We run robot shows and workshops, and we build the machines for them ourselves.
Once a year we enter a contest for small walkers dressed as a wrapped chocolate, and for that we need a small servo-driven biped walking robot.

1. Quantity: one robot a year.
2. It stands and walks on two feet, with nothing else touching the table. The class rules allow at most four motors in the legs.
3. Its body wears a shell that looks like a chocolate in gold foil: 100 mm square at the base, 86 mm square at the flat top and 46 mm high, each within 2 mm.
4. Standing, it is no taller than 145 mm. Ready to walk, it weighs no more than 450 g. Both are without the basket of item 6.
5. It walks 1 m forward on a flat, dry table within 150 seconds.
6. For one event it carries the contest's 100 g basket on its flat top while walking. We may strap the basket on.
7. It walks for 45 minutes on one charge.
8. It takes its commands from our 2.4 GHz model-radio transmitters.
9. Our chargers end in a 5.5 x 2.1 mm barrel plug, centre positive. Charging, and an off switch that cuts every leg motor, must be reachable with the shell on.
10. It is used indoors, dry, at 15 to 30 °C.
11. At an event we must be able to replace a failed leg motor with hand tools, from what a hobby shop stocks.

The maker is a light engineering and prototype shop with milling, turning, 3D printing, moulding, welding, sheet metal, cutting of soft and board materials, and electronics assembly, plus the usual casting, plating, fastener and hobby suppliers.

---

**What the brief asks of the legs**

I budget 375 g, which must be raised: the parts add up to about 408 g. With the basket that is 0.508 kg x 9.81 = 5.0 N. Three cases matter: all of it on one foot, all of it on one outer toe while pushing off, and a servo stalled at 0.40 N m.

**1. Four motors: turn at the hip, roll at the ankle**

Each leg gets a vertical hip axis and a fore-and-aft ankle axis that cross.
- A pitching hip and knee would step forward but couldn't move the weight sideways. The centre of mass lies 14 mm inboard of each foot, so the soles would have to overlap.
- Rolling hips and ankles would shift the weight but not step.

With my choice the robot tips onto one foot, and both hips turn to carry the other forward. At 18° of swing and 54 mm between hips, a step gains at most 54 x sin 18° = 16.7 mm.

**2. Getting onto one foot**

Upright, the centre of mass is 27 mm inboard of the ankle axis, and the sole pads end at 11.75 mm. I estimate its height at 42 mm above that axis. At 25° of lean it comes to 27 cos 25° - 42 sin 25° = 6.7 mm, which is 5 mm inside the pads.

The robot can't lean by itself, so the other foot pushes. With straight feet, 23.5° of lean lifts the pushing ankle to 18 + 54 sin 23.5° = 39.5 mm. The outer pad edge reaches only 36 mm from the axis. With both feet toed in by 16°, the pushing foot's axis is only 28 mm up at the toe, so the toe still reaches the table.

The ankle therefore rolls 27° one way and 50° the other, and each hip turns 32° either way. The gait uses 25° and 48°. At 54 mm between hips, flat feet toed in by 16° clear each other by 1.4 mm; at 52 mm they would touch.

**3. One standard servo for all four joints**

I use the common 40 x 20 x 36 mm analogue servo: 0.40 N m at stall, 0.20 N m rated, 375°/s.
- Ankle: all the weight on the outer pad edge asks 5.0 N x 36 mm = 0.18 N m.
- Hip: twisting a fully loaded sole on the table asks about 0.8 x 5.0 N x 49 mm = 0.20 N m, which is all of the rating.

The mounting lugs are cut off. Long M2 screws through the case hold the servo by its base, and the foot stays narrow.

**4. The ankle servo lies down inside the foot**

Stood on end with its shaft at the top, it would raise the ankle axis by up to 19.5 mm, which takes most or all of the 16 mm in hand under the height limit. With the shaft at the bottom, its upper corner swings at 31 mm and lifts the yoke by about 15 mm, to 144 mm. Lying down, it gives 128.8 mm and keeps 42 g low in each foot.

The horn drives the yoke's rear arm. If the foot hung on that shaft alone, a toe load would bend it with 5.0 N x 73 mm = 0.37 N m. An acetal idler on a pin in front turns this into about 8 N at the idler and 3 N at the horn. The idler floats 0.5 mm each way, so only the horn locates the foot fore and aft.

**5. The hip hangs on its servo shaft**

The hip servo hangs base up under the deck, and its horn is screwed to the yoke. All the weight on one outer toe bends the shaft with 5.0 N x 59 mm = 0.30 N m, about 21 MPa at the hollow spline root. The hip has no second bearing, and play in the servo's bearings will show at the foot: measure it on the chosen servo, and add a bearing if it upsets the balance.

**6. Thin sheet for the skeleton**

Yokes, holders and trays are 1 mm 5052-H32 aluminium; deck and roof support are 1.5 mm. A stalled ankle twists the yoke's top, whose narrowest section between rear arm and hip screws is 14.5 mm: 3 x 400 / (14.5 x 1²) = 83 MPa, below a shear yield of about 110 MPa. At 0.18 N m, and without counting the lips, that stretch twists by 3 x 180 x 18 / (26,000 x 19.5 x 1³) = 0.019 rad, about 1.1°. Printed nylon, with about a fortieth of the stiffness, would need 3.4 mm for the same twist.

The yoke's side lips stiffen it in bending. They also limit the lean: at 27° the servo passes the lip by 0.7 mm.

**7. A shell that stays on**

The shell is folded from 0.5 mm gold-faced card. An aluminium bridge with a cross-shaped top centres it and backs its roof, so the basket doesn't dish the card. Four tabs of double-sided tape hold it to the deck. The switch knob and charging socket face down through the deck.

**8. Power, control and leads**

Four AAA NiMH cells give 4.8 V and 0.8 Ah, which suits the servos directly. AA cells would add about 52 g and bring the robot to 460 g, over the limit. The pack sits behind the hips, to balance the shell that overhangs in front.

The changeover switch feeds the servos when on. When off, it connects the pack, through its resettable fuse, to the charging socket. The outside charger must be a NiMH type of about 0.4 A.

A small controller board, so far modelled without its fuse and chips, times the pulses, and a bought 2.4 GHz receiver gives the commands. The ankle leads hang in free loops between the legs. All four leads rise through one 9 mm grommet, where a cable tie takes their pull.

**Making one robot**

- Sheet parts: laser-cut and, all but the deck, bent to an inside radius of one thickness, with holes near bends drilled afterwards. No dedicated tooling.
- Idlers: turned from acetal, then drilled in a jig.
- Shell: one net, cut, folded over a form and glued.
- Sole pads and battery pad: cut from rubber and foam sheet.
- Controller: etched and soldered two-layer board.
- Bought: servos with horns, pack, receiver, switch, sockets, standoffs, grommet, tape and screws.

**Assembly and service**

1. Fit grommet, board posts, hip servos, switch and charging socket to the deck.
2. Screw a horn to each yoke, push it onto its hip servo, powered at centre, and fit the centre screw from below.
3. Clinch the pivot standoff into each holder, screw holder to tray, and slide the ankle servo in from the rear and screw it on.
4. Fit idler, washer and pivot screw. Fit the ankle horn 12° off servo centre, so that both ends of travel stay at least 19° inside the servo's 60°, if the best of the horn's four quarter turns is used. Glue on the pads.
5. Slide each foot up into its yoke and fit the horn and idler screws.
6. Fit controller, receiver and pack; plug in the leads and tie them at the grommet; screw on the roof support.
7. Lower the shell and fold its tape under the deck. Store each servo's standing offset in the controller.

To change any servo, take off the shell and roof support, cut the cable ties, pull the servo's plug and drop the foot out of its yoke. For a hip servo, the pack comes off too.

**Check against the brief**

1. One a year: met.
2. Standing on two feet, four motors of four allowed: met. Walking: see item 5.
3. Shell: met within 2 mm; 100 mm square, 101.1 mm wide over the rear flaps, top 86 mm, height 46 mm.
4. Height: met, 128.8 of 145 mm. Mass: about 408 of 450 g by adding up parts; to be tested on a scale.
5. 1 m in 150 s: to be tested. Allowing for slip, I expect 14 mm per 1.55 s step, or 111 s.
6. Basket: to be tested. The ankle has the torque (0.18 of 0.20 N m), but the hip has none to spare: measure the pads' friction, and fit slicker ones if it is above 0.8. The basket must be strapped on; loose, it slides off as the robot leans.
7. 45 minutes: to be tested. 3.84 Wh at an estimated 4 W is 58 minutes from a full pack.
8. Radio: to be tested. The receiver must match the transmitters' own 2.4 GHz system, which the buyer must name, and the controller's circuit and program are still to be made.
9. Charging and switch with the shell on: reach met, from under the deck. Open: the board's circuit must let the switch cut all four servos, and the buyer must say if the chargers are the NiMH type named above.
10. Indoor use: met; nothing is sealed, but it stays dry, and NiMH cells charge at 0 to 45 °C.
11. Servo change: not shown until a make is chosen that hobby shops stock. Hand tools will do, if the spare is the same type of servo and its lugs are cut off beforehand. Each change needs fresh tape and cable ties, and the new servo's offset must be stored.

Weak spots still open:
- Balance at the end of the push has only about 4 mm in hand. Take off servo play and yoke twist; if too little is left, widen the ankles' travel by trimming the yokes' lips, which limit it both ways.
- The flange screws have 2.5 turns of thread in 1 mm sheet and strip at about 600 N; tighten them to 0.1 N m, which gives 250 N.
- Four stalled servos draw 4 A, five times the pack's one-hour rate, so the voltage may sag. Measure it; if the receiver gets under 3.5 V, the controller must stagger the servos.
- No joint has a brake, so switching off in mid-step lets the robot fall. Its program needs a command that first stops it on both feet.

design.py (build123d, millimetres) builds the pieces and their assembly, and ends with product, the parts list, where each made piece names the folder of its shop programs. Its other words: bodies: what moves as one, the first standing still; joins: how the copies of a body hold; joints: a tree, each at 0 in the pose drawn; holds_by: the pair that keeps a setting, or hand, or load; flexible: thin and springy; stops: copies that meet at the end of a range; cables: drawn only; order: each copy with the way it comes from, and how far; show: about six seconds of the product at work; in_place: wound, tied or threaded where it sits; carries: the load of its use; yearly: how many are made in a year; spec: the ratings, loads, sizes and flows of such a product; drives: what moves each axis; tools: tool points with their payload; balances: it walks, flies, swims or balances. Part 1 of 2:

FILE: design.py
"""Four-servo biped under a gold chocolate-wrapper shell. It faces -Y; its left leg is at +X."""
import math

from build123d import *


# Sheet and fasteners
T = 1.0  # bracket sheet
BEND_R = T
OUT_R = BEND_R + T
M2, M2_CLEAR, M3, M3_CLEAR = 2.0, 2.2, 3.0, 3.2
M2_PITCH, M3_PITCH = 0.4, 0.5
TAPPING_PITCH, TAPPING_HOLE = 0.63, 1.6  # JIS B 1122 tapping screw 2 in acetal
DRIVER_HOLE = 4.5  # passes a PH0 driver and an M2 head
LEAD_IN = 0.3
PAN_HEAD, LOW_HEAD = (3.5, 1.3), (3.0, 0.6)  # JIS B 1111 and JCIS 10-70 heads for M2: across, high
CASE_SCREW_L, SHEET_SCREW_L, SCREW_L = 28, 4, 5  # through a servo's case, into tapped sheet, and everywhere else
NUT_FLATS, NUT_T = 4, 1.6  # ISO 4032 M2
M3_HEAD, WASHER_D, WASHER_T = (5.6, 2.4), 7.0, 0.5

# Servo, of the standard size 40 x 20 x 36: base on z = 0, shaft along +Z, case toward +X, lead toward -X
SERVO_L, SERVO_W, SERVO_H = 40, 20, 36
SHOULDER_H, SHOULDER_FALL = 33, 1.5  # the top case slopes down toward the shaft's end
SERVO_MID = 9.5  # from the shaft to the middle of the case
SERVO_END = SERVO_MID - SERVO_L / 2
SERVO_SEAMS, SEAM = (5, 22), 0.3
CASE_SCREWS = [(SERVO_MID + i * 34.5 / 2, j * 15.5 / 2) for i in (-1, 1) for j in (-1, 1)]
CASE_HOLE_DEPTH = 29
STUB_L, STUB_W, STUB_T, STUB_Z = 0.7, 18, 2.5, 28  # what is left of the mounting lugs
BOSS_D = 19
GEAR_COVER_L, GEAR_COVER_W, GEAR_COVER_H = 25, 14, 1.5
SHAFT_D, SHAFT_SEAT, SHAFT_PLAY, SHAFT_THREAD = 6, 26, 0.05, 6
SPLINE_D, SPLINE_ROOT, SPLINE_TEETH, SPLINE_L = 5.9, 5.4, 25, 3.3  # standard 25-tooth servo spline
SLEEVE_W, SLEEVE_T, SLEEVE_OUT, SLEEVE_Z = 6, 3.5, 5, 4.5
SLEEVE_NECK, SLEEVE_BEAD, SLEEVE_BARB = 1, 1, 0.5  # its bead lies behind the case's wall

# Horn: the servo's own round one, the same on all four joints
HORN_D, HORN_T, HORN_HUB_D, HORN_WEB = 20, 2.5, 9, 1
HORN_FACE = 41  # above the servo's base
HORN_R = 7  # radius of the screw circle in horns and idlers; at stall each screw, with 4 turns in the horn, bears about 20 N
COLLAR_D, COLLAR_BORE, COLLAR_H = 8.5, 6.5, 1  # round the centre screw's head
SPLINE_TOP = HORN_FACE - HORN_WEB

# Skeleton
HIP_X = 27
ANKLE_Z = 18
YOKE_TOP = 39.5
DECK_Z = YOKE_TOP + HORN_FACE
LEFT, RIGHT = 1, -1
TOE_IN = {LEFT: 5, RIGHT: 3}
HIP_RANGE = 32  # each way from straight; with both toed in that far the feet would meet
ANKLE_LEAN = 27  # outer edge up: the servo stays 0.7 short of the yoke's lip
ANKLE_PUSH = 50  # outer edge down: the lead stays 1.6 short of the yoke's lip
STALL_TORQUE, SERVO_SPEED = 0.4, 375  # N m, degrees a second; the servo turns 60 each way from its centre

# Yoke: origin on the hip axis in its top face
YOKE_W, YOKE_FRONT, YOKE_REAR = 19.5, -25.5, 24
YOKE_DROP = YOKE_TOP - ANKLE_Z
FORK_END, FORK_CORNER, FORK_LEAD_IN, ARCH_D = 2.7, 1.2, 0.6, 9.4
REAR_ARM_W, FLARE_FROM, FLARE_TO = 23, 2.5, 8
LIP_H, LIP_SETBACK, RELIEF_W = 4.5, 4.5, 1
LIP_HOLE_D, LIP_HOLE_DROP, LIP_HOLES = 1.6, 2.9, (-2.5, 10)
COLLAR_SEAT, SLOT_LEAD_IN = COLLAR_D + 0.2, 1  # a hole in the top and a slot in the rear arm centre the horns
HIP_HORN_TURN = 45  # keeps the screw heads clear of the lips

# Ankle holder: origin on the ankle axis in its front face
SERVO_BASE_Y = YOKE_REAR - T - HORN_FACE
HOLDER_Y = SERVO_BASE_Y - T
SERVO_PLAY = 0.5  # standard cases are up to 0.4 longer than their name
HOLDER_W, HOLDER_TOP, HOLDER_BOTTOM = SERVO_L + SERVO_PLAY + 2 * T, 10, -11
OPENING_D, OPENING_X = 12, 19.2
WALL_TOP_L, WALL_SLOPE_L, WALL_L, WALL_TAIL_Z = 12, 27.5, 35, -9.5
SEAT_W = 5  # each wall turns inward and lies on the tray's floor, where a straight edge would ride on its bend
WINDOW_L, WINDOW_H, WINDOW_WRAP = 10, 7.5, 2.2
INNER_TAB_L = 14  # the inner window opens to the rear, so that the servo slides in with its lead
STANDOFF_D, STANDOFF_L = 4.2, 5  # M3 self-clinching standoff as the idler's pin, in a hole of its shank's size

# Idler: origin on the face that bears on the fork, pilot toward +Z
IDLER_D, IDLER_T, IDLER_FIT = 19, 4, 0.1
PILOT_D, PILOT_L = ARCH_D - 0.5, 1
IDLER_HUB_D, IDLER_RECESS_D = 11, 7.3
IDLER_PLAY, IDLER_BEVEL = 0.5, 0.7  # it floats each way with the yoke's span, clear of the case screws
IDLER_BACK = HOLDER_Y - (YOKE_FRONT + T) - IDLER_PLAY
IDLER_FLOOR = IDLER_BACK - (STANDOFF_L - T) + 2 * IDLER_PLAY

# Foot tray: origin in the middle of its underside
TRAY_L, TRAY_W, TRAY_H, TRAY_CORNER = 100, HOLDER_W + 2 * T, 6, 3  # bent to fit its holder
TRAY_Y = -1
FLANGE_SCREWS = (-9, 9)  # each has 2.5 turns in the holder: 0.1 N m tightens it to 250 N, and it strips at about 600
FLANGE_SCREW_Z = 4.1  # clear of the holder's bend
CORNER_HOLE_D, CORNER_HOLE_GRID = 1.2, (37, 95)
PAD, PAD_R, PAD_T = 8, 2.5, 1
PAD_INSET = (1, 0.5)  # from the tray's sides and ends; glue fills the wedge of 0.3 under the start of the bend
PAD_GRID = (TRAY_W - 2 * PAD_INSET[0] - PAD, TRAY_L - 2 * PAD_INSET[1] - PAD)

# Shell: origin in the middle of its rim
SHELL_BASE, SHELL_TOP, SHELL_H = 100, 86, 46
SHELL_Y = -21
CARD, CARD_R, GLUE = 0.5, 0.5, 0.05
OUTER_FLAP = 19
INNER_FLAP = 12
FLAP_START, CORNER_RELIEF = 1.8, 0.5
WALL_LEAN = math.atan((SHELL_BASE - SHELL_TOP) / 2 / SHELL_H)

# Deck: origin under the middle between the hips
DECK_INSET = 2  # from the shell's rim at the sides and the rear; its front edge lies flush
DECK_W, DECK_L, DECK_T, DECK_CORNER = SHELL_BASE - 2 * DECK_INSET, SHELL_BASE - DECK_INSET, 1.5, 1.5
DECK_TOP = DECK_Z + DECK_T
RIM_Z = DECK_TOP + 0.8
GROMMET_Y, GROMMET_HOLE, GROMMET_BORE, GROMMET_D, GROMMET_LIP = -10, 12, 9, 15, 1.5
TIE_LOOP, TIE_T, TIE_W, TIE_HEAD, TIE_PITCH = (3.6, 5.7), 0.8, 2.5, 4, 7

# Tape: four clear tabs hang from inside the shell's walls and fold under the deck; origin on the deck's lower edge, +X outward
TAPE_W, TAPE_T, TAPE_LAP = 12, 0.1, 12  # 144 mm2 in shear at each end, for a quarter of the robot's 4 N
FRONT_TAPE_Y = -59
REAR_TAPE_X = 22  # on the rear wall

# Roof support: a bridge whose cross-shaped top centres the shell and backs its roof; origin on the deck under the middle of the shell
SUPPORT_W, SUPPORT_L, SUPPORT_T, SUPPORT_CORNER = 84, 40, DECK_T, 3
SUPPORT_FOOT = (DECK_W - SUPPORT_W) / 2
SUPPORT_H = RIM_Z + SHELL_H - CARD - DECK_TOP
SUPPORT_SCREWS = [(i * 45.5, j * 14) for i in (-1, 1) for j in (-1, 1)]
LEG_WINDOW = (22, 26)

# Battery, switch, charging socket and receiver
PACK_L, PACK_W, PACK_Y = 45, 21, 11.5  # four AAA cells, two by two
FOAM_L, FOAM_W, FOAM_T = 32, 18, 4
PACK_LIFT = 0.7 * FOAM_T  # the strap squeezes the foam by 30%
STRAP_W, STRAP_T, SLOT = 12, 0.8, (14, 2)
SWITCH_AT, SWITCH_BODY, SWITCH_FLANGE, SWITCH_PITCH = (-42, 13.5), (8, 15, 8), (8, 26, 1), 21
KNOB, KNOB_H, KNOB_SEAT, KNOB_TRAVEL, SWITCH_LUG = 4, 5, 3, 3.5, (2, 0.6, 4)
JACK_AT, JACK_THREAD, JACK_HOLE, JACK_NUT = (35, -47), 8, 8.2, (13, 4)  # for a 5.5 x 2.1 barrel plug, from under the deck
JACK_FLANGE, JACK_BODY, JACK_BORE, JACK_PIN = (10, 2), (6.5, 13), (5.7, 11), (2, 10)
RECEIVER, RECEIVER_AT = (11, 22, 4), (-27, -9.5)

# Controller: origin in the middle of its underside
BOARD_W, BOARD_L, BOARD_T, BOARD_CORNER, BOARD_Y = 50, 40, 1.6, 2, -48
BOARD_SCREWS = [(i * 21.5, j * 16.5) for i in (-1, 1) for j in (-1, 1)]
POST_FLATS, POST_L = 3.5, 8
BOARD_Z = DECK_TOP + POST_L
BOARD_TOP = BOARD_Z + BOARD_T
PIN_PITCH, PIN, PIN_HOLE, HEADER_H, PIN_UP, PIN_TAIL, PLUG_H = 2.54, 0.64, 1.2, 3.2, 7.5, 3.5, 14  # Molex KK 254
HEADER_W, HEADER_WALL = 5.8, (1, 11.7)
SERVO_HEADERS = [(13.5, 16), (-13.5, 16), (4.5, 16), (-4.5, 16)]  # left hip, right hip, left ankle, right ankle
RECEIVER_HEADER = (-19.5, -8.5)
VH_PITCH, VH_PIN, VH_HOLE, VH_BASE_H, VH_PIN_UP, VH_TAIL, VH_PLUG_H = 3.96, 1.14, 1.7, 3.2, 7.7, 3.7, 13.3  # JST VH
VH_BODY, VH_BODY_Y, VH_LOCK = 6.8, -1.4, (1.7, 9.4)
BATTERY_SOCKET, SWITCH_SOCKET = (19.5, 8), (17.5, -8)
CONTACT_GRIP = 0.04
CORE_D, POWER_WIRE_D, AERIAL_D = 1.2, 1.6, 0.8

UP = (Align.CENTER, Align.CENTER, Align.MIN)
DOWN = (Align.CENTER, Align.CENTER, Align.MAX)


def channel(width, depth, t=T):
    """Section of a U bent to a radius of one thickness: the outside of its web lies on the X axis, its legs point to +Y."""
    with BuildSketch() as section:
        with Locations((0, depth)):
            RectangleRounded(width, 2 * depth, 2 * t)
            RectangleRounded(width - 2 * t, 2 * (depth - t), t, mode=Mode.SUBTRACT)
            Rectangle(width, depth, align=(Align.CENTER, Align.MIN), mode=Mode.SUBTRACT)
    return section.sketch


def spline_section():
    with BuildSketch() as section:
        corners = [Vector((SPLINE_ROOT if k % 2 else SPLINE_D) / 2, 0).rotate(Axis.Z, k * 180 / SPLINE_TEETH) for k in range(2 * SPLINE_TEETH)]
        Polygon(*corners, align=None)
    return section.sketch


def circle_of(radius, angles):
    return [(radius * math.cos(math.radians(a)), radius * math.sin(math.radians(a))) for a in angles]


def grid_of(width, length):
    return [(i * width / 2, j * length / 2) for i in (-1, 1) for j in (-1, 1)]


def row_of(count, pitch):
    return [((k - (count - 1) / 2) * pitch, 0) for k in range(count)]


HORN_HOLES = circle_of(HORN_R, range(0, 360, 90))  # in horns and idlers
FORK_HOLES, CLOCKING_HOLE = HORN_HOLES[:3], HORN_HOLES[3]
YOKE_TOP_HOLES = circle_of(HORN_R, range(HIP_HORN_TURN, 360, 90))
SUPPORT_HOLES = [(x, SHELL_Y + y) for x, y in SUPPORT_SCREWS]
POST_HOLES = [(x, BOARD_Y + y) for x, y in BOARD_SCREWS]
SWITCH_HOLES = [(SWITCH_AT[0], SWITCH_AT[1] + j * SWITCH_PITCH / 2) for j in (-1, 1)]
HIP_HOLES = [(HIP_X + across, -along) for along, across in CASE_SCREWS]  # left hip: rear pair, front pair, the inner one first


# Legs

def make_yoke():
    half, middle = YOKE_W / 2, (YOKE_FRONT + YOKE_REAR) / 2
    span = YOKE_REAR - YOKE_FRONT
    with BuildPart() as yoke:
        # front half: a fork that drops over the idler's pilot
        with BuildSketch(Plane.XZ):
            Rectangle(YOKE_W, YOKE_DROP + FORK_END, align=(Align.CENTER, Align.MAX))
            chamfer(vertices().group_by(Axis.Y)[0], FORK_CORNER)
            with Locations((0, -YOKE_DROP)):
                Circle(ARCH_D / 2, mode=Mode.SUBTRACT)
                Rectangle(ARCH_D, FORK_END, align=(Align.CENTER, Align.MAX), mode=Mode.SUBTRACT)
                with Locations(*FORK_HOLES):
                    Circle(M2_CLEAR / 2, mode=Mode.SUBTRACT)
            chamfer(vertices().group_by(Axis.Y)[0].sort_by(Axis.X)[1:3], FORK_LEAD_IN)
        extrude(amount=-YOKE_FRONT)
        # rear half: a flared arm that drops over the ankle horn's collar, its slot and holes
        with BuildSketch(Plane.XZ):
            side = [(half, 0), (half, -FLARE_FROM), (REAR_ARM_W / 2, -FLARE_TO), (REAR_ARM_W / 2, -YOKE_DROP)]
            Polygon(*[(-x, z) for x, z in side], *side[::-1], align=None)
            with Locations((0, -YOKE_DROP)):
                Circle(REAR_ARM_W / 2)
                Circle(COLLAR_SEAT / 2, mode=Mode.SUBTRACT)
                Rectangle(COLLAR_SEAT, REAR_ARM_W, align=(Align.CENTER, Align.MAX), mode=Mode.SUBTRACT)
                with Locations(*FORK_HOLES):
                    Circle(M2_CLEAR / 2, mode=Mode.SUBTRACT)
            chamfer(vertices().group_by(Axis.Y)[0], SLOT_LEAD_IN)
        extrude(amount=-YOKE_REAR)
        strap = Plane((0, middle, 0), x_dir=(0, -1, 0), z_dir=(1, 0, 0)) * channel(span, YOKE_DROP + REAR_ARM_W)
        extrude(strap, amount=REAR_ARM_W, both=True, mode=Mode.INTERSECT)
        # a stiffening lip on each side, between two round-ended reliefs
        with BuildSketch():
            with Locations((-half, middle), (half, middle)):
                Rectangle(2 * OUT_R, span - 2 * (LIP_SETBACK - RELIEF_W))
            with Locations((0, middle)):
                with GridLocations(YOKE_W - 2 * OUT_R, span - 2 * LIP_SETBACK + RELIEF_W, 2, 2):
                    Circle(RELIEF_W / 2)
        extrude(amount=-T, mode=Mode.SUBTRACT)
        lips = Plane((0, middle, 0), x_dir=(1, 0, 0), z_dir=(0, 1, 0)) * channel(YOKE_W, LIP_H)
        extrude(lips, amount=span / 2 - LIP_SETBACK, both=True)
        with BuildSketch(Plane.YZ):
            with Locations(*[(y, -LIP_HOLE_DROP) for y in LIP_HOLES]):
                Circle(LIP_HOLE_D / 2)
        extrude(amount=half, both=True, mode=Mode.SUBTRACT)
        # holes for the hip horn
        with BuildSketch():
            Circle(COLLAR_SEAT / 2)
            with Locations(*YOKE_TOP_HOLES):
                Circle(M2_CLEAR / 2)
        extrude(amount=-T, mode=Mode.SUBTRACT)
    return yoke.part


def make_left_ankle_holder():
    floor, relief = PAD_T + T - ANKLE_Z, OUT_R + T / 2
    with BuildPart() as holder:
        extrude(Pos(SERVO_MID, 0) * channel(HOLDER_W, WALL_L), amount=ANKLE_Z, both=True)
        # the walls slope to the rear and reach down into the tray
        with BuildSketch(Plane.YZ.offset(SERVO_MID)):
            Polygon((0, HOLDER_TOP), (0, HOLDER_BOTTOM), (relief, HOLDER_BOTTOM), (relief, floor + OUT_R), (WALL_L, floor + OUT_R),
                    (WALL_L, WALL_TAIL_Z), (WALL_SLOPE_L, WALL_TAIL_Z), (WALL_TOP_L, HOLDER_TOP), align=None)
        extrude(amount=HOLDER_W, both=True, mode=Mode.INTERSECT)
        # a seat under each wall sets the sole's pitch and carries the weight; its bend leads the holder into the tray
        seats = channel(HOLDER_W, OUT_R + T)
        with BuildSketch(Plane.XZ.offset(-relief)):
            with Locations((SERVO_MID, floor)):
                add(seats)
                Rectangle(HOLDER_W - 2 * SEAT_W, 2 * OUT_R, mode=Mode.SUBTRACT)
        extrude(amount=relief - WALL_L)
        # a window through each corner; the inner one passes the lead, and runs out to the rear
        with Locations(*[(SERVO_MID + i * HOLDER_W / 2, 0, 0) for i in (-1, 1)]):
            Box(2 * WINDOW_WRAP, 2 * WINDOW_L, WINDOW_H, mode=Mode.SUBTRACT)
        with BuildSketch(Plane.YZ.offset(SERVO_MID - HOLDER_W / 2)):
            with Locations((WINDOW_L, -WINDOW_H / 2)):
                Rectangle(WALL_L, WINDOW_H, align=Align.MIN)
            with Locations((INNER_TAB_L, 0)):
                Rectangle(WALL_L, HOLDER_TOP, align=Align.MIN)
        extrude(amount=T, mode=Mode.SUBTRACT)
        with BuildSketch(Plane.XZ):
            Circle(STANDOFF_D / 2)
            with Locations((OPENING_X, 0)):
                Circle(OPENING_D / 2)
            with Locations(*CASE_SCREWS):
                Circle(M2_CLEAR / 2)
            # a pin through the idler's empty hole into this one clocks the idler until its screws are in
            with Locations(CLOCKING_HOLE):
                Circle(TAPPING_HOLE / 2)
        extrude(amount=-T, mode=Mode.SUBTRACT)
        # tapped for the flange screws
        with BuildSketch(Plane.YZ.offset(SERVO_MID)):
            with Locations(*[(TRAY_Y + y - HOLDER_Y, PAD_T + FLANGE_SCREW_Z - ANKLE_Z) for y in FLANGE_SCREWS]):
                Circle(M2 / 2)
        extrude(amount=HOLDER_W, both=True, mode=Mode.SUBTRACT)
    return holder.part


def make_right_ankle_holder():
    with BuildPart() as holder:
        add(make_left_ankle_holder())
        mirror(about=Plane.YZ, mode=Mode.REPLACE)
    return holder.part


def make_foot_tray():
    with BuildPart() as tray:
        extrude(Plane.XZ * channel(TRAY_W, TRAY_H), amount=TRAY_L / 2, both=True)
        with BuildSketch(Plane.YZ):
            Rectangle(TRAY_L, TRAY_H, align=(Align.CENTER, Align.MIN))
            chamfer(vertices().group_by(Axis.Y)[-1], TRAY_CORNER)
            with Locations(*[(y, FLANGE_SCREW_Z) for y in FLANGE_SCREWS]):
                Circle(M2_CLEAR / 2, mode=Mode.SUBTRACT)
        extrude(amount=TRAY_W, both=True, mode=Mode.INTERSECT)
        with Locations(*grid_of(*CORNER_HOLE_GRID)):
            Cylinder(CORNER_HOLE_D / 2, T, align=UP, mode=Mode.SUBTRACT)
    return tray.part


def make_sole_pad():
    with BuildPart() as pad:
        with BuildSketch():
            RectangleRounded(PAD, PAD, PAD_R)
        extrude(amount=PAD_T)
    return pad.part


def make_idler():
    bore, lead_in = (STANDOFF_D + IDLER_FIT) / 2, LEAD_IN
    with BuildPart() as idler:
        with BuildSketch(Plane.XZ):
            Polygon((bore + lead_in, -IDLER_BACK), (IDLER_HUB_D / 2, -IDLER_BACK), (IDLER_HUB_D / 2, -IDLER_T),
                    (IDLER_D / 2 - IDLER_BEVEL, -IDLER_T), (IDLER_D / 2, IDLER_BEVEL - IDLER_T),
                    (IDLER_D / 2, -lead_in), (IDLER_D / 2 - lead_in, 0), (PILOT_D / 2, 0), (PILOT_D / 2, PILOT_L - lead_in),
                    (PILOT_D / 2 - lead_in, PILOT_L), (IDLER_RECESS_D / 2, PILOT_L), (IDLER_RECESS_D / 2, -IDLER_FLOOR),
                    (bore, -IDLER_FLOOR), (bore, lead_in - IDLER_BACK), align=None)
        revolve(axis=Axis.Z)
        with Locations(*HORN_HOLES):
            Cylinder(TAPPING_HOLE / 2, IDLER_T, align=DOWN, mode=Mode.SUBTRACT)
    return idler.part


# Body

def make_deck():
    with BuildPart() as deck:
        with BuildSketch():
            with Locations((0, SHELL_Y - DECK_INSET / 2)):
                RectangleRounded(DECK_W, DECK_L, DECK_CORNER)
            with Locations((0, GROMMET_Y)):
                Circle(GROMMET_HOLE / 2, mode=Mode.SUBTRACT)
            with Locations(*[(0, PACK_Y + j * (PACK_W + STRAP_T) / 2) for j in (-1, 1)]):
                SlotOverall(SLOT[0] + SLOT[1], SLOT[1], mode=Mode.SUBTRACT)
            with Locations(SWITCH_AT):
                RectangleRounded(KNOB + 1, KNOB + KNOB_TRAVEL + 1, 0.8, mode=Mode.SUBTRACT)
            with Locations(*[(side * x, y) for side in (LEFT, RIGHT) for x, y in HIP_HOLES], *POST_HOLES, *SWITCH_HOLES):
                Circle(M2_CLEAR / 2, mode=Mode.SUBTRACT)
            with Locations(JACK_AT):
                Circle(JACK_HOLE / 2, mode=Mode.SUBTRACT)
            # tapped for the roof support
            with Locations(*SUPPORT_HOLES):
                Circle(M2 / 2, mode=Mode.SUBTRACT)
        extrude(amount=DECK_T)
    return deck.part


def make_roof_support():
    t = SUPPORT_T
    with BuildPart() as support:
        bridge = Plane((0, 0, SUPPORT_H), x_dir=(1, 0, 0), z_dir=(0, 1, 0)) * channel(SUPPORT_W, SUPPORT_H - 2 * t, t)
        extrude(bridge, amount=SUPPORT_L / 2, both=True)
        # a foot bent outward on each leg
        with BuildSketch(Plane.XZ):
            with Locations((SUPPORT_W / 2 + t, 2 * t)):
                Circle(2 * t)
                Circle(t, mode=Mode.SUBTRACT)
                Rectangle(2 * t, 2 * t, align=Align.MAX, mode=Mode.INTERSECT)
            with Locations((SUPPORT_W / 2 + t, 0)):
                Rectangle(SUPPORT_FOOT - t, t, align=Align.MIN)
            mirror(about=Plane.YZ)
        extrude(amount=SUPPORT_L / 2, both=True)
        fillet(edges().filter_by(Axis.Z).filter_by(lambda e: abs(e.center().X) > SUPPORT_W / 2 + 2 * t), t)
        # two tongues reach the shell's front and rear walls
        with BuildSketch(Plane.XY.offset(SUPPORT_H)):
            RectangleRounded(SUPPORT_L, SUPPORT_W, SUPPORT_CORNER)
        extrude(amount=-t)
        with Locations(*SUPPORT_SCREWS):
            Cylinder(M2_CLEAR / 2, t, align=UP, mode=Mode.SUBTRACT)
        with BuildSketch(Plane.YZ):
            with Locations((0, SUPPORT_H / 2)):
                RectangleRounded(*LEG_WINDOW, SUPPORT_CORNER)
        extrude(amount=SUPPORT_W, both=True, mode=Mode.SUBTRACT)
    return support.part


def crease(edge, start, end, angle):
    """A fold in card from start to end along the X axis of the plane edge, whose Y points over the fold and whose Z points outward.
    Gives the card's section, the axis that it turns about, and the plane of the panel that follows."""
    axis = Axis(edge.from_local_coords((0, 0, -CARD - CARD_R)), -edge.x_dir)
    section = Face(Wire.make_polygon([edge.from_local_coords((x, 0, z)) for x, z in ((start, 0), (end, 0), (end, -CARD), (start, -CARD))]))
    turn = Axis((0, 0, 0), axis.direction)
    origin = axis.position + (edge.origin - axis.position).rotate(turn, angle)
    return section, axis, Plane(origin, x_dir=edge.x_dir, z_dir=edge.z_dir.rotate(turn, angle))


def make_shell():
    """One card: a roof and four leaning walls. The rear wall's flaps wrap outside the side walls; the side walls' flaps tuck behind the front."""
    roof_fold, corner_fold = 90 - math.degrees(WALL_LEAN), math.degrees(math.acos(math.sin(WALL_LEAN) ** 2))
    roof_setback, corner_setback = [(CARD + CARD_R) * math.tan(math.radians(a / 2)) for a in (roof_fold, corner_fold)]
    splay = math.atan(math.sin(WALL_LEAN))  # of a wall's edges, in its own plane
    roof, wall_l = SHELL_TOP / 2 - roof_setback, SHELL_H / math.cos(WALL_LEAN) - roof_setback
    neck, edge_l, lap = roof - CORNER_RELIEF, (wall_l - FLAP_START) / math.cos(splay), CARD + GLUE

    def corner(down, beyond):
        return SHELL_TOP / 2 + (down + roof_setback) * math.sin(WALL_LEAN) + beyond / math.cos(splay), down

    # how far a wall runs past the sharp corner, and its flap's width
    front, rear = (0, 0), (lap - corner_setback, OUTER_FLAP)
    tucked, wrapped = (-lap - corner_setback, INNER_FLAP), (-corner_setback, 0)
    walls = {0: (rear, rear), 90: (wrapped, tucked), 180: (front, front), 270: (tucked, wrapped)}
    with BuildPart() as shell:
        with BuildSketch(Plane.XY.offset(SHELL_H)):
            Rectangle(2 * roof, 2 * roof)
            with GridLocations(2 * roof, 2 * roof, 2, 2):
                Rectangle(2 * CORNER_RELIEF, 2 * CORNER_RELIEF, mode=Mode.SUBTRACT)
        extrude(amount=-CARD)
        for turn, ends in walls.items():
            section, axis, wall = crease(Plane(Rot(0, 0, turn) * Pos(0, roof, SHELL_H)), -neck, neck, roof_fold)
            revolve(section, axis, roof_fold)
            plus, minus = [[(neck, 0), corner(FLAP_START, beyond), corner(wall_l, beyond)] for beyond, _ in ends]
            with BuildSketch(wall):
                Polygon(*plus, *[(-x, y) for x, y in minus[::-1]], align=None)
            extrude(amount=-CARD)
            for hand, (beyond, width) in zip((1, -1), ends):
                if width:
                    x, y = corner(FLAP_START, beyond)
                    along = wall.x_dir * hand * math.sin(splay) + wall.y_dir * math.cos(splay)
                    edge = Plane(wall.from_local_coords((hand * x, y)), x_dir=along * -hand, z_dir=wall.z_dir)
                    section, axis, flap = crease(edge, 0, -hand * edge_l, corner_fold)
                    revolve(section, axis, corner_fold)
                    outline = [(0, 0), (edge_l, 0), (edge_l - width * math.tan(splay), width), (0, CARD)]
                    with BuildSketch(flap):
                        Polygon(*[(-hand * x, y) for x, y in outline[::-hand]], align=None)
                    extrude(amount=-CARD)
    return shell.part


def make_battery_pad():
    with BuildPart() as pad:
        with BuildSketch():
            RectangleRounded(FOAM_L, FOAM_W, 2)
        extrude(amount=FOAM_T)
    return pad.part


def make_controller_board():
    with BuildPart() as board:
        with BuildSketch():
            RectangleRounded(BOARD_W, BOARD_L, BOARD_CORNER)
            with Locations(*BOARD_SCREWS):
                Circle(M2_CLEAR / 2, mode=Mode.SUBTRACT)
            # two notches let the hip servos' screws pass
            with Locations(*[(side * HIP_HOLES[2][0], HIP_HOLES[2][1] - BOARD_Y) for side in (LEFT, RIGHT)]):
                Circle(DRIVER_HOLE / 2, mode=Mode.SUBTRACT)
            with Locations(*SERVO_HEADERS, RECEIVER_HEADER):
                with Locations(*row_of(3, PIN_PITCH)):
                    Circle(PIN_HOLE / 2, mode=Mode.SUBTRACT)
            for at, poles in ((BATTERY_SOCKET, 2), (SWITCH_SOCKET, 3)):
                with Locations(at):
                    with Locations(*row_of(poles, VH_PITCH)):
                        Circle(VH_HOLE / 2, mode=Mode.SUBTRACT)
        extrude(amount=BOARD_T)
    return board.part


# Bought parts

def make_servo_case():
    with BuildPart() as case:
        with BuildSketch():
            with Locations((SERVO_MID, 0)):
                RectangleRounded(SERVO_L, SERVO_W, 1)
        extrude(amount=SHOULDER_H)
        fall = math.degrees(math.atan(SHOULDER_FALL / SERVO_L))
        split(bisect_by=Plane((SERVO_MID, 0, SHOULDER_H - SHOULDER_FALL / 2)).rotated((0, -fall, 0)), keep=Keep.BOTTOM)
        chamfer(faces().sort_by(Axis.Z)[0].edges() + faces().sort_by(Axis.Z)[-1].edges(), 0.5)
        # seams between bottom, middle and top case
        with BuildSketch(*[Plane.XY.offset(z) for z in SERVO_SEAMS]):
            with Locations((SERVO_MID, 0)):
                Rectangle(SERVO_L + 1, SERVO_W + 1)
                RectangleRounded(SERVO_L - 2 * SEAM, SERVO_W - 2 * SEAM, 1 - SEAM, mode=Mode.SUBTRACT)
        extrude(amount=SEAM, mode=Mode.SUBTRACT)
        with Locations((SERVO_MID, 0, STUB_Z)):
            Box(SERVO_L + 2 * STUB_L, STUB_W, STUB_T)
        with BuildSketch(Plane.XY.offset(SHOULDER_H + GEAR_COVER_H)):
            with Locations((GEAR_COVER_L / 2 - GEAR_COVER_W / 4, 0)):
                RectangleRounded(GEAR_COVER_L, GEAR_COVER_W, GEAR_COVER_W / 4)
        extrude(amount=-GEAR_COVER_H - SHOULDER_FALL)
        with Locations((0, 0, SERVO_H)):
            Cylinder(BOSS_D / 2, SERVO_H - STUB_Z, align=DOWN)
        fillet(edges().group_by(Axis.Z)[-1], 0.8)
        with Locations((0, 0, SHAFT_SEAT)):
            Cylinder(SHAFT_D / 2, SERVO_H, align=UP, mode=Mode.SUBTRACT)
        with Locations(*CASE_SCREWS):
            Cylinder(M2 / 2, CASE_HOLE_DEPTH, align=UP, mode=Mode.SUBTRACT)
            Cylinder(M2_CLEAR / 2, SERVO_SEAMS[1], align=UP, mode=Mode.SUBTRACT)
        add(sleeve_body(), mode=Mode.SUBTRACT)
    return case.part


def make_servo_output():
    with BuildPart() as output:
        with Locations((0, 0, SHAFT_SEAT)):
            Cylinder((SHAFT_D - SHAFT_PLAY) / 2, SPLINE_TOP - SPLINE_L - SHAFT_SEAT, align=UP)
        extrude(Plane.XY.offset(SPLINE_TOP) * spline_section(), amount=-SPLINE_L)
        with Locations((0, 0, SPLINE_TOP)):
            Cylinder(M3 / 2, SHAFT_THREAD, align=DOWN, mode=Mode.SUBTRACT)
    return output.part


def make_horn():
    with BuildPart() as horn:
        with Locations((0, 0, HORN_FACE)):
            Cylinder(HORN_D / 2, HORN_T, align=DOWN)
            Cylinder(COLLAR_D / 2, COLLAR_H, align=UP)
            chamfer(edges().filter_by(GeomType.CIRCLE).sort_by(SortBy.RADIUS)[-2:] + edges().group_by(Axis.Z)[-1], LEAD_IN)
            Cylinder(HORN_HUB_D / 2, HORN_WEB + SPLINE_L, align=DOWN)
            Cylinder(COLLAR_BORE / 2, COLLAR_H, align=UP, mode=Mode.SUBTRACT)
            Cylinder(M3_CLEAR / 2, HORN_WEB, align=DOWN, mode=Mode.SUBTRACT)
            with Locations(*HORN_HOLES):
                Cylinder(TAPPING_HOLE / 2, HORN_T, align=DOWN, mode=Mode.SUBTRACT)
        with Locations((0, 0, SPLINE_TOP - SPLINE_L)):
            Cone(SPLINE_D / 2 + LEAD_IN, SPLINE_ROOT / 2 - 0.1, 2 * LEAD_IN, align=UP, mode=Mode.SUBTRACT)
        extrude(Plane.XY.offset(SPLINE_TOP) * spline_section(), amount=-SPLINE_L, mode=Mode.SUBTRACT)
    return horn.part


def sleeve_body():
    with BuildPart() as sleeve:
        with Locations((SERVO_END + SLEEVE_NECK, 0, SLEEVE_Z)):
            Box(SLEEVE_NECK + SLEEVE_OUT, SLEEVE_W, SLEEVE_T, align=(Align.MAX, Align.CENTER, Align.CENTER))
            Box(SLEEVE_BEAD, SLEEVE_W + 2 * SLEEVE_BARB, SLEEVE_T + 2 * SLEEVE_BARB, align=(Align.MIN, Align.CENTER, Align.CENTER))
        chamfer(faces().sort_by(Axis.X)[0].edges(), 0.6)
    return sleeve.part


def make_lead_sleeve():
    with BuildPart() as sleeve:
        add(sleeve_body())
        with BuildSketch(Plane.YZ.offset(SERVO_END)):
            with Locations((0, SLEEVE_Z)):
                SlotOverall(3 * CORE_D + 0.1, CORE_D + 0.1)
        extrude(amount=SLEEVE_OUT, both=True, mode=Mode.SUBTRACT)
    return sleeve.part


def make_screw(d, length, head):
    """A cross-recessed pan head screw; the head bears on z = 0."""
    across, high = head
    with BuildPart() as screw:
        Cylinder(across / 2, high, align=UP)
        fillet(edges().sort_by(Axis.Z)[-1], 0.6 * high)
        Cylinder(d / 2, length, align=DOWN)
        chamfer(edges().sort_by(Axis.Z)[0], 0.12 * d)
        with BuildSketch(Plane.XY.offset(high)):
            Rectangle(0.55 * across, 0.13 * across)
            Rectangle(0.13 * across, 0.55 * across)
        extrude(amount=-0.65 * high, mode=Mode.SUBTRACT)
    return screw.part


def make_nut(flats, length, d=M2):
    """A nut, or a post that is tapped through."""
    with BuildPart() as nut:
        with BuildSketch():
            RegularPolygon(flats / 2, 6, major_radius=False)
            Circle(d / 2, mode=Mode.SUBTRACT)
        extrude(amount=length)
    return nut.part


def make_ring(outside, bore, length):
    """A washer or standoff."""
    with BuildPart() as ring:
        Cylinder(outside / 2, length, align=UP)
        Cylinder(bore / 2, length, align=UP, mode=Mode.SUBTRACT)
    return ring.part


def make_shell_tape():
    wall = RIM_Z - DECK_Z + (DECK_INSET - (CARD + TAPE_T) / math.cos(WALL_LEAN)) / math.tan(WALL_LEAN)  # where it meets the leaning card
    with BuildPart() as tape:
        with BuildSketch(Plane.XZ):
            with BuildLine():
                Polyline((-TAPE_LAP, 0), (0, 0), (0, wall), (-TAPE_LAP * math.sin(WALL_LEAN), wall + TAPE_LAP * math.cos(WALL_LEAN)))
                offset(amount=TAPE_T, side=Side.RIGHT)
            make_face()
        extrude(amount=TAPE_W / 2, both=True)
    return tape.part


def make_charging_socket():
    """Its flange bears on z = 0; the plug comes from +Z."""
    with BuildPart() as socket:
        Cylinder(JACK_FLANGE[0] / 2, JACK_FLANGE[1], align=UP)
        Cylinder(JACK_THREAD / 2, JACK_THREAD, align=DOWN)
        Cylinder(JACK_BODY[0] / 2, JACK_BODY[1], align=DOWN)
        with Locations((0, 0, JACK_FLANGE[1] - JACK_BORE[1])):
            Cylinder(JACK_BORE[0] / 2, JACK_BORE[1], align=UP, mode=Mode.SUBTRACT)
            Cylinder(JACK_PIN[0] / 2, JACK_PIN[1], align=UP)
    return socket.part


def make_grommet():
    with BuildPart() as grommet:
        with Locations((0, 0, -GROMMET_LIP), (0, 0, DECK_T)):
            Cylinder(GROMMET_D / 2, GROMMET_LIP, align=UP)
        Cylinder(GROMMET_HOLE / 2, DECK_T, align=UP)
        Cylinder(GROMMET_BORE / 2, GROMMET_D, mode=Mode.SUBTRACT)
        fillet(edges().group_by(Axis.Z)[0] + edges().group_by(Axis.Z)[-1], 0.8)
    return grommet.part


def make_cable_tie():
    """Round the four leads; the lower tie's head lies on the grommet and takes their pull."""
    with BuildPart() as tie:
        with BuildSketch():
            RectangleRounded(TIE_LOOP[0] + 2 * TIE_T, TIE_LOOP[1] + 2 * TIE_T, 0.5 + TIE_T)
            with Locations(((TIE_LOOP[0] + TIE_HEAD) / 2, 0)):
                Rectangle(TIE_HEAD, TIE_HEAD)
            RectangleRounded(*TIE_LOOP, 0.5, mode=Mode.SUBTRACT)
        extrude(amount=TIE_W)
    return tie.part


def make_battery_pack():
    with BuildPart() as pack:
        with BuildSketch(Plane.YZ):
            with Locations((0, PACK_W / 2)):
                RectangleRounded(PACK_W, PACK_W, PACK_W / 4)
        extrude(amount=PACK_L / 2, both=True)
    return pack.part


def make_battery_strap():
    """A loop round pack, pad and the deck between its slots; origin on the deck's underside."""
    high = DECK_T + PACK_LIFT + PACK_W
    with BuildPart() as strap:
        for grow, mode in ((STRAP_T, Mode.ADD), (0, Mode.SUBTRACT)):
            with BuildSketch(Plane.YZ):
                with Locations((0, high / 2)):
                    Rectangle(PACK_W + 2 * grow, high + 2 * grow)
                fillet(vertices().group_by(Axis.Y)[-1], PACK_W / 4 + grow)
                fillet(vertices().group_by(Axis.Y)[0], 0.5 + grow)
            extrude(amount=STRAP_W / 2, both=True, mode=mode)
    return strap.part


def make_power_switch():
    """Origin on the deck; the knob points down."""
    with BuildPart() as switch:
        Box(*SWITCH_FLANGE, align=UP)
        Box(*SWITCH_BODY, align=UP)
        Box(KNOB + 0.1, KNOB + KNOB_TRAVEL, KNOB_SEAT, align=UP, mode=Mode.SUBTRACT)
        with GridLocations(0, SWITCH_PITCH, 1, 2):
            Cylinder(M2_CLEAR / 2, SWITCH_FLANGE[2], align=UP, mode=Mode.SUBTRACT)
        with Locations(*[(0, j * KNOB_TRAVEL, SWITCH_BODY[2]) for j in (-1, 0, 1)]):
            Box(*SWITCH_LUG, align=UP)
    return switch.part


def make_switch_knob():
    with BuildPart() as knob:
        with Locations((0, 0, KNOB_SEAT)):
            Box(KNOB, KNOB, KNOB_SEAT + KNOB_H, align=DOWN)
    return knob.part


def make_receiver():
    with BuildPart() as receiver:
        Box(*RECEIVER, align=UP)
        fillet(edges().filter_by(Axis.Y), 1)
    return receiver.part


def make_pin_header():
    """Its wall stops the rib of a plug that is the wrong way round."""
    with BuildPart() as header:
        Box(3 * PIN_PITCH, HEADER_W, HEADER_H, align=UP)
        with Locations((0, (HEADER_WALL[0] - HEADER_W) / 2, 0)):
            Box(2 * PIN_PITCH, *HEADER_WALL, align=UP)
        with Locations(*row_of(3, PIN_PITCH)):
            Box(PIN, PIN, HEADER_H, align=UP, mode=Mode.SUBTRACT)
    return header.part


def make_pin(side, above, tail):
    """The square post of a header or socket; origin on the board."""
    with BuildPart() as pin:
        Box(side, side, above, align=UP)
        Box(side, side, tail, align=DOWN)
        chamfer(edges().group_by(Axis.Z)[0] + edges().group_by(Axis.Z)[-1], side / 5)
    return pin.part


def make_servo_plug():
    """With a key rib beside the signal pin."""
    with BuildPart() as plug:
        Box(3 * PIN_PITCH, PIN_PITCH, PLUG_H, align=UP)
        with Locations((-PIN_PITCH, PIN_PITCH / 2, 0)):
            Box(0.8, 2, PLUG_H / 2, align=UP)
        with Locations(*row_of(3, PIN_PITCH)):
            Box(PIN - CONTACT_GRIP, PIN - CONTACT_GRIP, PIN_UP, align=UP, mode=Mode.SUBTRACT)
            with Locations((0, 0, PIN_UP - 1)):
                Cylinder(CORE_D / 2 + 0.2, PLUG_H, align=UP, mode=Mode.SUBTRACT)
    return plug.part


def make_vh_socket(poles):
    with BuildPart() as socket:
        with Locations((0, VH_BODY_Y, 0)):
            Box(poles * VH_PITCH, VH_BODY, VH_BASE_H, align=UP)
        with Locations((0, VH_BODY_Y + (VH_BODY + VH_LOCK[0]) / 2, 0)):
            Box((poles - 0.6) * VH_PITCH, *VH_LOCK, align=UP)
        with Locations(*row_of(poles, VH_PITCH)):
            Box(VH_PIN, VH_PIN, VH_BASE_H, align=UP, mode=Mode.SUBTRACT)
    return socket.part


def make_vh_plug(poles):
    with BuildPart() as plug:
        with Locations((0, VH_BODY_Y, 0)):
            Box(poles * VH_PITCH, VH_BODY, VH_PLUG_H, align=UP)
        with Locations(*row_of(poles, VH_PITCH)):
            Box(VH_PIN - CONTACT_GRIP, VH_PIN - CONTACT_GRIP, VH_PIN_UP, align=UP, mode=Mode.SUBTRACT)
            with Locations((0, 0, VH_PIN_UP - 1)):
                Cylinder(POWER_WIRE_D / 2 + 0.2, VH_PLUG_H, align=UP, mode=Mode.SUBTRACT)
    return plug.part


# Places

SIDES = (LEFT, RIGHT)
FLIP = Rot(180, 0, 0)


def leg(side):
    return Pos(side * HIP_X, 0, 0) * Rot(0, 0, -side * TOE_IN[side])


def hip_case(side):
    return Pos(side * HIP_X, 0, DECK_Z) * Plane((0, 0, 0), x_dir=(0, -1, 0), z_dir=(0, 0, -1)).location


def hip_shaft(side):
    return leg(side) * Pos(0, 0, DECK_Z) * FLIP * Rot(0, 0, HIP_HORN_TURN)


def ankle(side):
    return leg(side) * Plane((0, SERVO_BASE_Y, ANKLE_Z), x_dir=(side, 0, 0), z_dir=(0, 1, 0)).location


def ankle_shaft(side):
    return leg(side) * Plane((0, SERVO_BASE_Y, ANKLE_Z), x_dir=(-1, 0, 0), z_dir=(0, 1, 0)).location


def facing_front(side, y):
    return leg(side) * Plane((0, y, ANKLE_Z), x_dir=(1, 0, 0), z_dir=(0, -1, 0)).location


def sole(side):
    return leg(side) * Pos(side * SERVO_MID, TRAY_Y, PAD_T)


def flange(side, hand):
    return sole(side) * Pos(hand * TRAY_W / 2, 0, FLANGE_SCREW_Z) * Rot(0, hand * 90, 0)


def under_deck(at):
    return Pos(*at, DECK_Z) * FLIP


def on_board(at, above=0):
    return Pos(at[0], BOARD_Y + at[1], BOARD_TOP + above)

CASES = [hip_case(LEFT), hip_case(RIGHT), ankle(LEFT), ankle(RIGHT)]
SHAFTS = [hip_shaft(LEFT), hip_shaft(RIGHT), ankle_shaft(LEFT), ankle_shaft(RIGHT)]
CASE_SHEETS = [DECK_T, DECK_T, T, T]
HORN_SCREWS = [HORN_HOLES, HORN_HOLES, FORK_HOLES, FORK_HOLES]
TAPES = [*[Pos(side * DECK_W / 2, FRONT_TAPE_Y, DECK_Z) * Rot(0, 0, 90 - side * 90) for side in SIDES],
         *[Pos(side * REAR_TAPE_X, SHELL_Y + SHELL_BASE / 2 - DECK_INSET, DECK_Z) * Rot(0, 0, 90) for side in SIDES]]
WASHER_Y = SERVO_BASE_Y - STANDOFF_L

if __name__ == "__main__":
    yoke, tray, pad, idler = make_yoke(), make_foot_tray(), make_sole_pad(), make_idler()
    case, output, sleeve, horn = make_servo_case(), make_servo_output(), make_lead_sleeve(), make_horn()
    case_screw, horn_screw = make_screw(M2, CASE_SCREW_L, PAN_HEAD), make_screw(M2, SCREW_L, PAN_HEAD)
    low_screw, m3_screw = make_screw(M2, SCREW_L, LOW_HEAD), make_screw(M3, SCREW_L, M3_HEAD)
    sheet_screw, nut = make_screw(M2, SHEET_SCREW_L, LOW_HEAD), make_nut(NUT_FLATS, NUT_T)
    tape, tie = make_shell_tape(), make_cable_tie()
    standoff, washer = make_ring(STANDOFF_D, M3, STANDOFF_L), make_ring(WASHER_D, M3_CLEAR, WASHER_T)
    post, header, plug = make_nut(POST_FLATS, POST_L), make_pin_header(), make_servo_plug()
    header_pin, vh_pin = make_pin(PIN, HEADER_H + PIN_UP, PIN_TAIL), make_pin(VH_PIN, VH_BASE_H + VH_PIN_UP, VH_TAIL)
    assembly = Compound(children=[
        Pos(0, 0, DECK_Z) * make_deck(),  # Deck-1
        Pos(0, SHELL_Y, RIM_Z) * make_shell(),  # Shell-1
        Pos(0, SHELL_Y, DECK_TOP) * make_roof_support(),  # Roof support-1
        *[place * tape for place in TAPES],  # Shell tape
        *[place * case for place in CASES],  # Servo case
        *[place * output for place in SHAFTS],  # Servo output
        *[place * sleeve for place in CASES],  # Lead sleeve
        *[hip_shaft(side) * horn for side in SIDES],  # Hip horn
        *[ankle_shaft(side) * horn for side in SIDES],  # Ankle horn
        *[place * Pos(x, y, -sheet) * FLIP * case_screw for place, sheet in zip(CASES, CASE_SHEETS) for x, y in CASE_SCREWS],  # Case screw
        *[place * Pos(0, 0, HORN_FACE) * m3_screw for place in SHAFTS],  # Centre screw
        *[place * Pos(x, y, HORN_FACE + T) * horn_screw for place, holes in zip(SHAFTS, HORN_SCREWS) for x, y in holes],  # Horn screw
        *[leg(side) * Pos(0, 0, YOKE_TOP) * yoke for side in SIDES],  # Yoke
        leg(LEFT) * Pos(0, HOLDER_Y, ANKLE_Z) * make_left_ankle_holder(),  # Left ankle holder-1
        leg(RIGHT) * Pos(0, HOLDER_Y, ANKLE_Z) * make_right_ankle_holder(),  # Right ankle holder-1
        *[facing_front(side, SERVO_BASE_Y) * standoff for side in SIDES],  # Pivot standoff
        *[facing_front(side, YOKE_FRONT + T) * idler for side in SIDES],  # Idler
        *[facing_front(side, WASHER_Y) * washer for side in SIDES],  # Pivot washer
        *[facing_front(side, WASHER_Y - WASHER_T) * m3_screw for side in SIDES],  # Pivot screw
        *[facing_front(side, YOKE_FRONT) * Pos(x, y) * horn_screw for side in SIDES for x, y in FORK_HOLES],  # Idler screw
        *[sole(side) * tray for side in SIDES],  # Foot tray
        *[flange(side, hand) * Pos(0, y) * sheet_screw for side in SIDES for hand in (1, -1) for y in FLANGE_SCREWS],  # Flange screw
        *[sole(side) * Pos(x, y, -PAD_T) * pad for side in SIDES for x, y in grid_of(*PAD_GRID)],  # Sole pad
        *[Pos(*at, DECK_TOP + SUPPORT_T) * sheet_screw for at in SUPPORT_HOLES],  # Support screw
        Pos(0, GROMMET_Y, DECK_Z) * make_grommet(),  # Grommet-1
        *[Pos(0, GROMMET_Y, DECK_TOP + GROMMET_LIP + k * TIE_PITCH) * tie for k in range(2)],  # Cable tie
        Pos(0, PACK_Y, DECK_TOP) * make_battery_pad(),  # Battery pad-1
        Pos(0, PACK_Y, DECK_TOP + PACK_LIFT) * make_battery_pack(),  # Battery pack-1
        Pos(0, PACK_Y, DECK_Z) * make_battery_strap(),  # Battery strap-1
        Pos(*SWITCH_AT, DECK_TOP) * make_power_switch(),  # Power switch-1
        Pos(*SWITCH_AT, DECK_TOP) * Pos(0, -KNOB_TRAVEL / 2) * make_switch_knob(),  # Switch knob-1
        *[under_deck(at) * low_screw for at in SWITCH_HOLES],  # Switch screw
        *[Pos(*at, DECK_TOP + SWITCH_FLANGE[2]) * nut for at in SWITCH_HOLES],  # Switch nut
        under_deck(JACK_AT) * make_charging_socket(),  # Charging socket-1
        Pos(*JACK_AT, DECK_TOP) * Rot(0, 0, 90) * make_nut(*JACK_NUT, JACK_THREAD),  # Socket nut-1
        Pos(*RECEIVER_AT, DECK_TOP) * make_receiver(),  # Receiver-1
        Pos(0, BOARD_Y, BOARD_Z) * make_controller_board(),  # Controller board-1
        *[Pos(*at, DECK_TOP) * post for at in POST_HOLES],  # Board post
        *[under_deck(at) * low_screw for at in POST_HOLES],  # Post screw
        *[on_board(at) * low_screw for at in BOARD_SCREWS],  # Board screw
        *[on_board(at) * header for at in [*SERVO_HEADERS, RECEIVER_HEADER]],  # Pin header
        *[on_board(at) * Pos(x, y) * header_pin for at in [*SERVO_HEADERS, RECEIVER_HEADER] for x, y in row_of(3, PIN_PITCH)],  # Header pin
        *[on_board(at, HEADER_H) * plug for at in [*SERVO_HEADERS, RECEIVER_HEADER]],  # Lead plug
        on_board(BATTERY_SOCKET) * make_vh_socket(2),  # Battery socket-1
        *[on_board(BATTERY_SOCKET) * Pos(x, y) * vh_pin for x, y in row_of(2, VH_PITCH)],  # Battery pin
        on_board(BATTERY_SOCKET, VH_BASE_H) * make_vh_plug(2),  # Battery plug-1
        on_board(SWITCH_SOCKET) * make_vh_socket(3),  # Switch socket-1
        *[on_board(SWITCH_SOCKET) * Pos(x, y) * vh_pin for x, y in row_of(3, VH_PITCH)],  # Switch pin
        on_board(SWITCH_SOCKET, VH_BASE_H) * make_vh_plug(3),  # Switch plug-1
    ])


def copies(name, first, last=None):
    return [f"{name}-{k}" for k in range(first, (last or first) + 1)]


def point(place, x=0, y=0, z=0):
    return [round(v, 3) for v in (place * Pos(x, y, z)).position]


def way(place, x, y, z):
    return [round(v, 5) for v in (place * Pos(x, y, z)).position - place.position]


def thread(male, d, pitch, start, end):
    return {"male": male, "d": d, "pitch": pitch, "from": list(start), "to": list(end)}


def m2_screw(name, length, finish, pitch=M2_PITCH):
    return {"bought": name.format(length), "material": "steel", "finish": finish, "threads": [thread(True, M2, pitch, (0, 0, 0), (0, 0, -length))]}


def plug_part(name, finish, grams):
    return {"bought": name, "material": "PA6", "finish": finish, "grams": grams}



def ribbon(route, header):
    """A flat lead of three cores side by side, which part to enter the plug on a header.
    Each row of route: body, point, heading, and the way from the middle core to the white one."""
    return [{"d": CORE_D, "finish": colour,
             "through": [[body, [round(v, 2) for v in Vector(at) + Vector(across).normalized() * k * CORE_D], list(heading)] for body, at, heading, across in route]
             + [["body", point(on_board(header, HEADER_H + z), -k * PIN_PITCH), [0, 0, -1]] for z in (PLUG_H, PIN_UP)]}
            for k, colour in ((1, "white plastic"), (0, "#8c1c1c plastic"), (-1, "black plastic"))]


def from_servo(k, body, hand):
    """Out of the case and through its sleeve."""
    return [(body, point(CASES[k], SERVO_END + x, 0, SLEEVE_Z), way(CASES[k], -1, 0, 0), way(CASES[k], 0, hand, 0)) for x in (SLEEVE_NECK + SLEEVE_BEAD, -SLEEVE_OUT)]


def to_header(k, lane, crest):
    """Up through the grommet in one of four lanes, and over to a servo's plug."""
    x, y, _ = point(on_board(SERVO_HEADERS[k]))
    lane_y = GROMMET_Y + (lane - 1.5) * 1.25 * CORE_D
    return [("body", (0, lane_y, DECK_Z - 1), (0, 0, 1), (-1, 0, 0)), ("body", (0, lane_y, DECK_TOP + 12), (0, 0, 1), (-1, 0, 0)),
            ("body", (x / 2, (lane_y + y) / 2, crest), (x, y - lane_y, 0), (-1, 0, 0))]


def wire(d, finish, *route):
    return {"d": d, "finish": finish, "through": [["body", list(at), list(heading)] for at, heading in route]}


left_hip_lead = [*from_servo(0, "body", -1),
                 ("body", (25, 22, 68), (-0.4, 0, -1), (-1, 0, 0.4)),
                 ("body", (13, 14, 50), (-1, -1, -0.8), (-1, 1, 0)),
                 ("body", (3, 4, 44), (-1, -0.6, 0.2), (-0.5, 0.9, 0)),
                 ("body", (-3, 1, 52), (0, -0.1, 1), (-0.4, 0.9, 0)),
                 ("body", (6.5, 0, 63), (0.4, -0.2, 1), (-0.8, 0.6, 0)),
                 ("body", (4, -5.5, 72.5), (-0.8, -0.6, 0.8), (-0.7, 0, -0.7))] + to_header(0, 2, 119.5)
right_hip_lead = [*from_servo(1, "body", -1),
                  ("body", (-30, 24, 66), (-0.2, 0.2, -1), (-1, 0, 0)),
                  ("body", (-30, 31, 38), (0.2, 0.1, -1), (-0.5, 0.9, 0)),
                  ("body", (-16, 31, 23), (1, 0, 0), (0, 1, 0)),
                  ("body", (-5, 29, 33), (0.5, -0.2, 1), (-0.3, 0.9, 0)),
                  ("body", (3, 14, 60), (0, -0.5, 1), (-1, 0, 0)),
                  ("body", (1, 0, 72), (-0.1, -1, 0.4), (-1, 0, 0))] + to_header(1, 3, 121)
left_ankle_lead = [*from_servo(2, "left foot", 1),
                   ("left foot", (0, -15, 18.5), (-1, -0.1, 0.15), (0, -1, -0.2)),
                   ("body", (-8.5, -16, 29.5), (0, 0, 1), (0, -1, 0)),
                   ("body", (0, -16, 41.5), (1, 0, 0.55), (0, -1, 0)),
                   ("body", (13, -15.5, 54), (0, 0, 1), (0, -1, 0)),
                   ("body", (6.5, -14.5, 68), (-0.6, 0.1, 1), (-0.3, -0.9, -0.1))] + to_header(2, 0, 116.5)
right_ankle_lead = [*from_servo(3, "right foot", -1),
                    ("right foot", (-4.5, -14.5, 12.5), (0.8, 0, -1), (0, -1, 0)),
                    ("right foot", (3, -13.5, 8.5), (1, 0.3, 0), (0, -1, 0)),
                    ("body", (9.5, -6, 16), (0, 1, 1), (-1, -0.3, 0)),
                    ("body", (9, -3, 35), (0.1, -0.1, 1), (-1, 0, 0)),
                    ("body", (11.5, -7, 60), (0, -0.1, 1), (-1, 0, 0)),
                    ("body", (6, -10, 72), (-1, -0.2, 0.8), (-0.6, 0, -0.8))] + to_header(3, 1, 118)
receiver_z = DECK_TOP + RECEIVER[2] / 2
receiver_lead = [("body", (RECEIVER_AT[0], RECEIVER_AT[1] - RECEIVER[1] / 2, receiver_z), (0, -1, 0), (-1, 0, 0)),
                 ("body", (RECEIVER_AT[0], -27, receiver_z + 8), (0, -0.3, 1), (-1, 0, 0)),
                 ("body", (-24, -46, 118), (0.2, -1, 0.1), (-1, 0, 0))]
aerial_x = -TIE_LOOP[0] / 2 - TIE_T - 0.8
aerial = wire(AERIAL_D, "grey plastic", ((RECEIVER_AT[0] + RECEIVER[0] / 2, RECEIVER_AT[1], receiver_z), (1, 0, 0)), ((-9, GROMMET_Y, DECK_TOP + 8), (1, 0, 0.2)),
              ((aerial_x, GROMMET_Y, DECK_TOP + 2), (0, 0, -1)), ((aerial_x, GROMMET_Y, DECK_Z - 1.5), (0, 0, -1)),
              ((-9, -3, DECK_Z - 6.5), (-0.3, 1, 0)), ((-11, 22, DECK_Z - 6.5), (0, 1, 0)))
pack_z = DECK_TOP + PACK_LIFT + 0.75 * PACK_W


def vh_pole(socket, place):
    """Down through a plug to its pin."""
    return [(point(on_board(socket, VH_BASE_H + z), place * VH_PITCH), (0, 0, -1)) for z in (VH_PLUG_H, VH_PIN_UP)]


battery_leads = [wire(POWER_WIRE_D, colour, ((PACK_L / 2, PACK_Y + i * PACK_W / 4, pack_z), (1, 0, 0)), ((31.5 + i * 2, -1, 104), (0, -1, 0.4)),
                      ((25.5 + i * 2, -28, 116.5), (-0.4, -1, 0.1)), *vh_pole(BATTERY_SOCKET, i / 2))
                 for i, colour in ((-1, "red plastic"), (1, "black plastic"))]


def from_switch(lug, lane):
    """Up from one of its three lugs, and across under the roof."""
    return [((SWITCH_AT[0], SWITCH_AT[1] + lug * KNOB_TRAVEL, DECK_TOP + SWITCH_BODY[2] + SWITCH_LUG[2]), (0, 0, 1)),
            ((-28, 6 + lane * 1.5, 113), (1, -0.3, 0.4)), ((4, 1 + lane * 1.5, 118), (1, -0.4, 0.1)), ((18 + lane * 1.5, -20, 122), (0.1, -1, 0))]


def jack_pole(hand):
    return [((JACK_AT[0], JACK_AT[1] + hand * POWER_WIRE_D, DECK_Z + JACK_BODY[1] + z), (0, 0, -1)) for z in (8, 0)]


switch_leads = [wire(POWER_WIRE_D, "red plastic", *from_switch(lug, i), ((17.5 + i * 3, -45, 121), (0, -1, -0.2)), *vh_pole(SWITCH_SOCKET, i))
                for lug, i in ((-1, -1), (0, 1))]
charging_leads = [wire(POWER_WIRE_D, "red plastic", *from_switch(1, 3), ((30, -37, 119), (0.5, -1, -0.6)), *jack_pole(1)),
                  wire(POWER_WIRE_D, "black plastic", *[(at, (0, 0, 1)) for at, _ in vh_pole(SWITCH_SOCKET, 0)[::-1]], ((26, -60, 115), (1, 0, 0)), *jack_pole(-1))]


# One leg's bodies, joints, joins and assembly. Servos 1 and 2 are the hips, 3 and 4 the ankles.

SERVO_PARTS = ("Servo case", "Servo output", "Lead sleeve")
bodies, joints, drives, joins, leg_steps = {"body": ["Deck-1"], "knob": ["Switch knob-1"]}, [], [], [], []
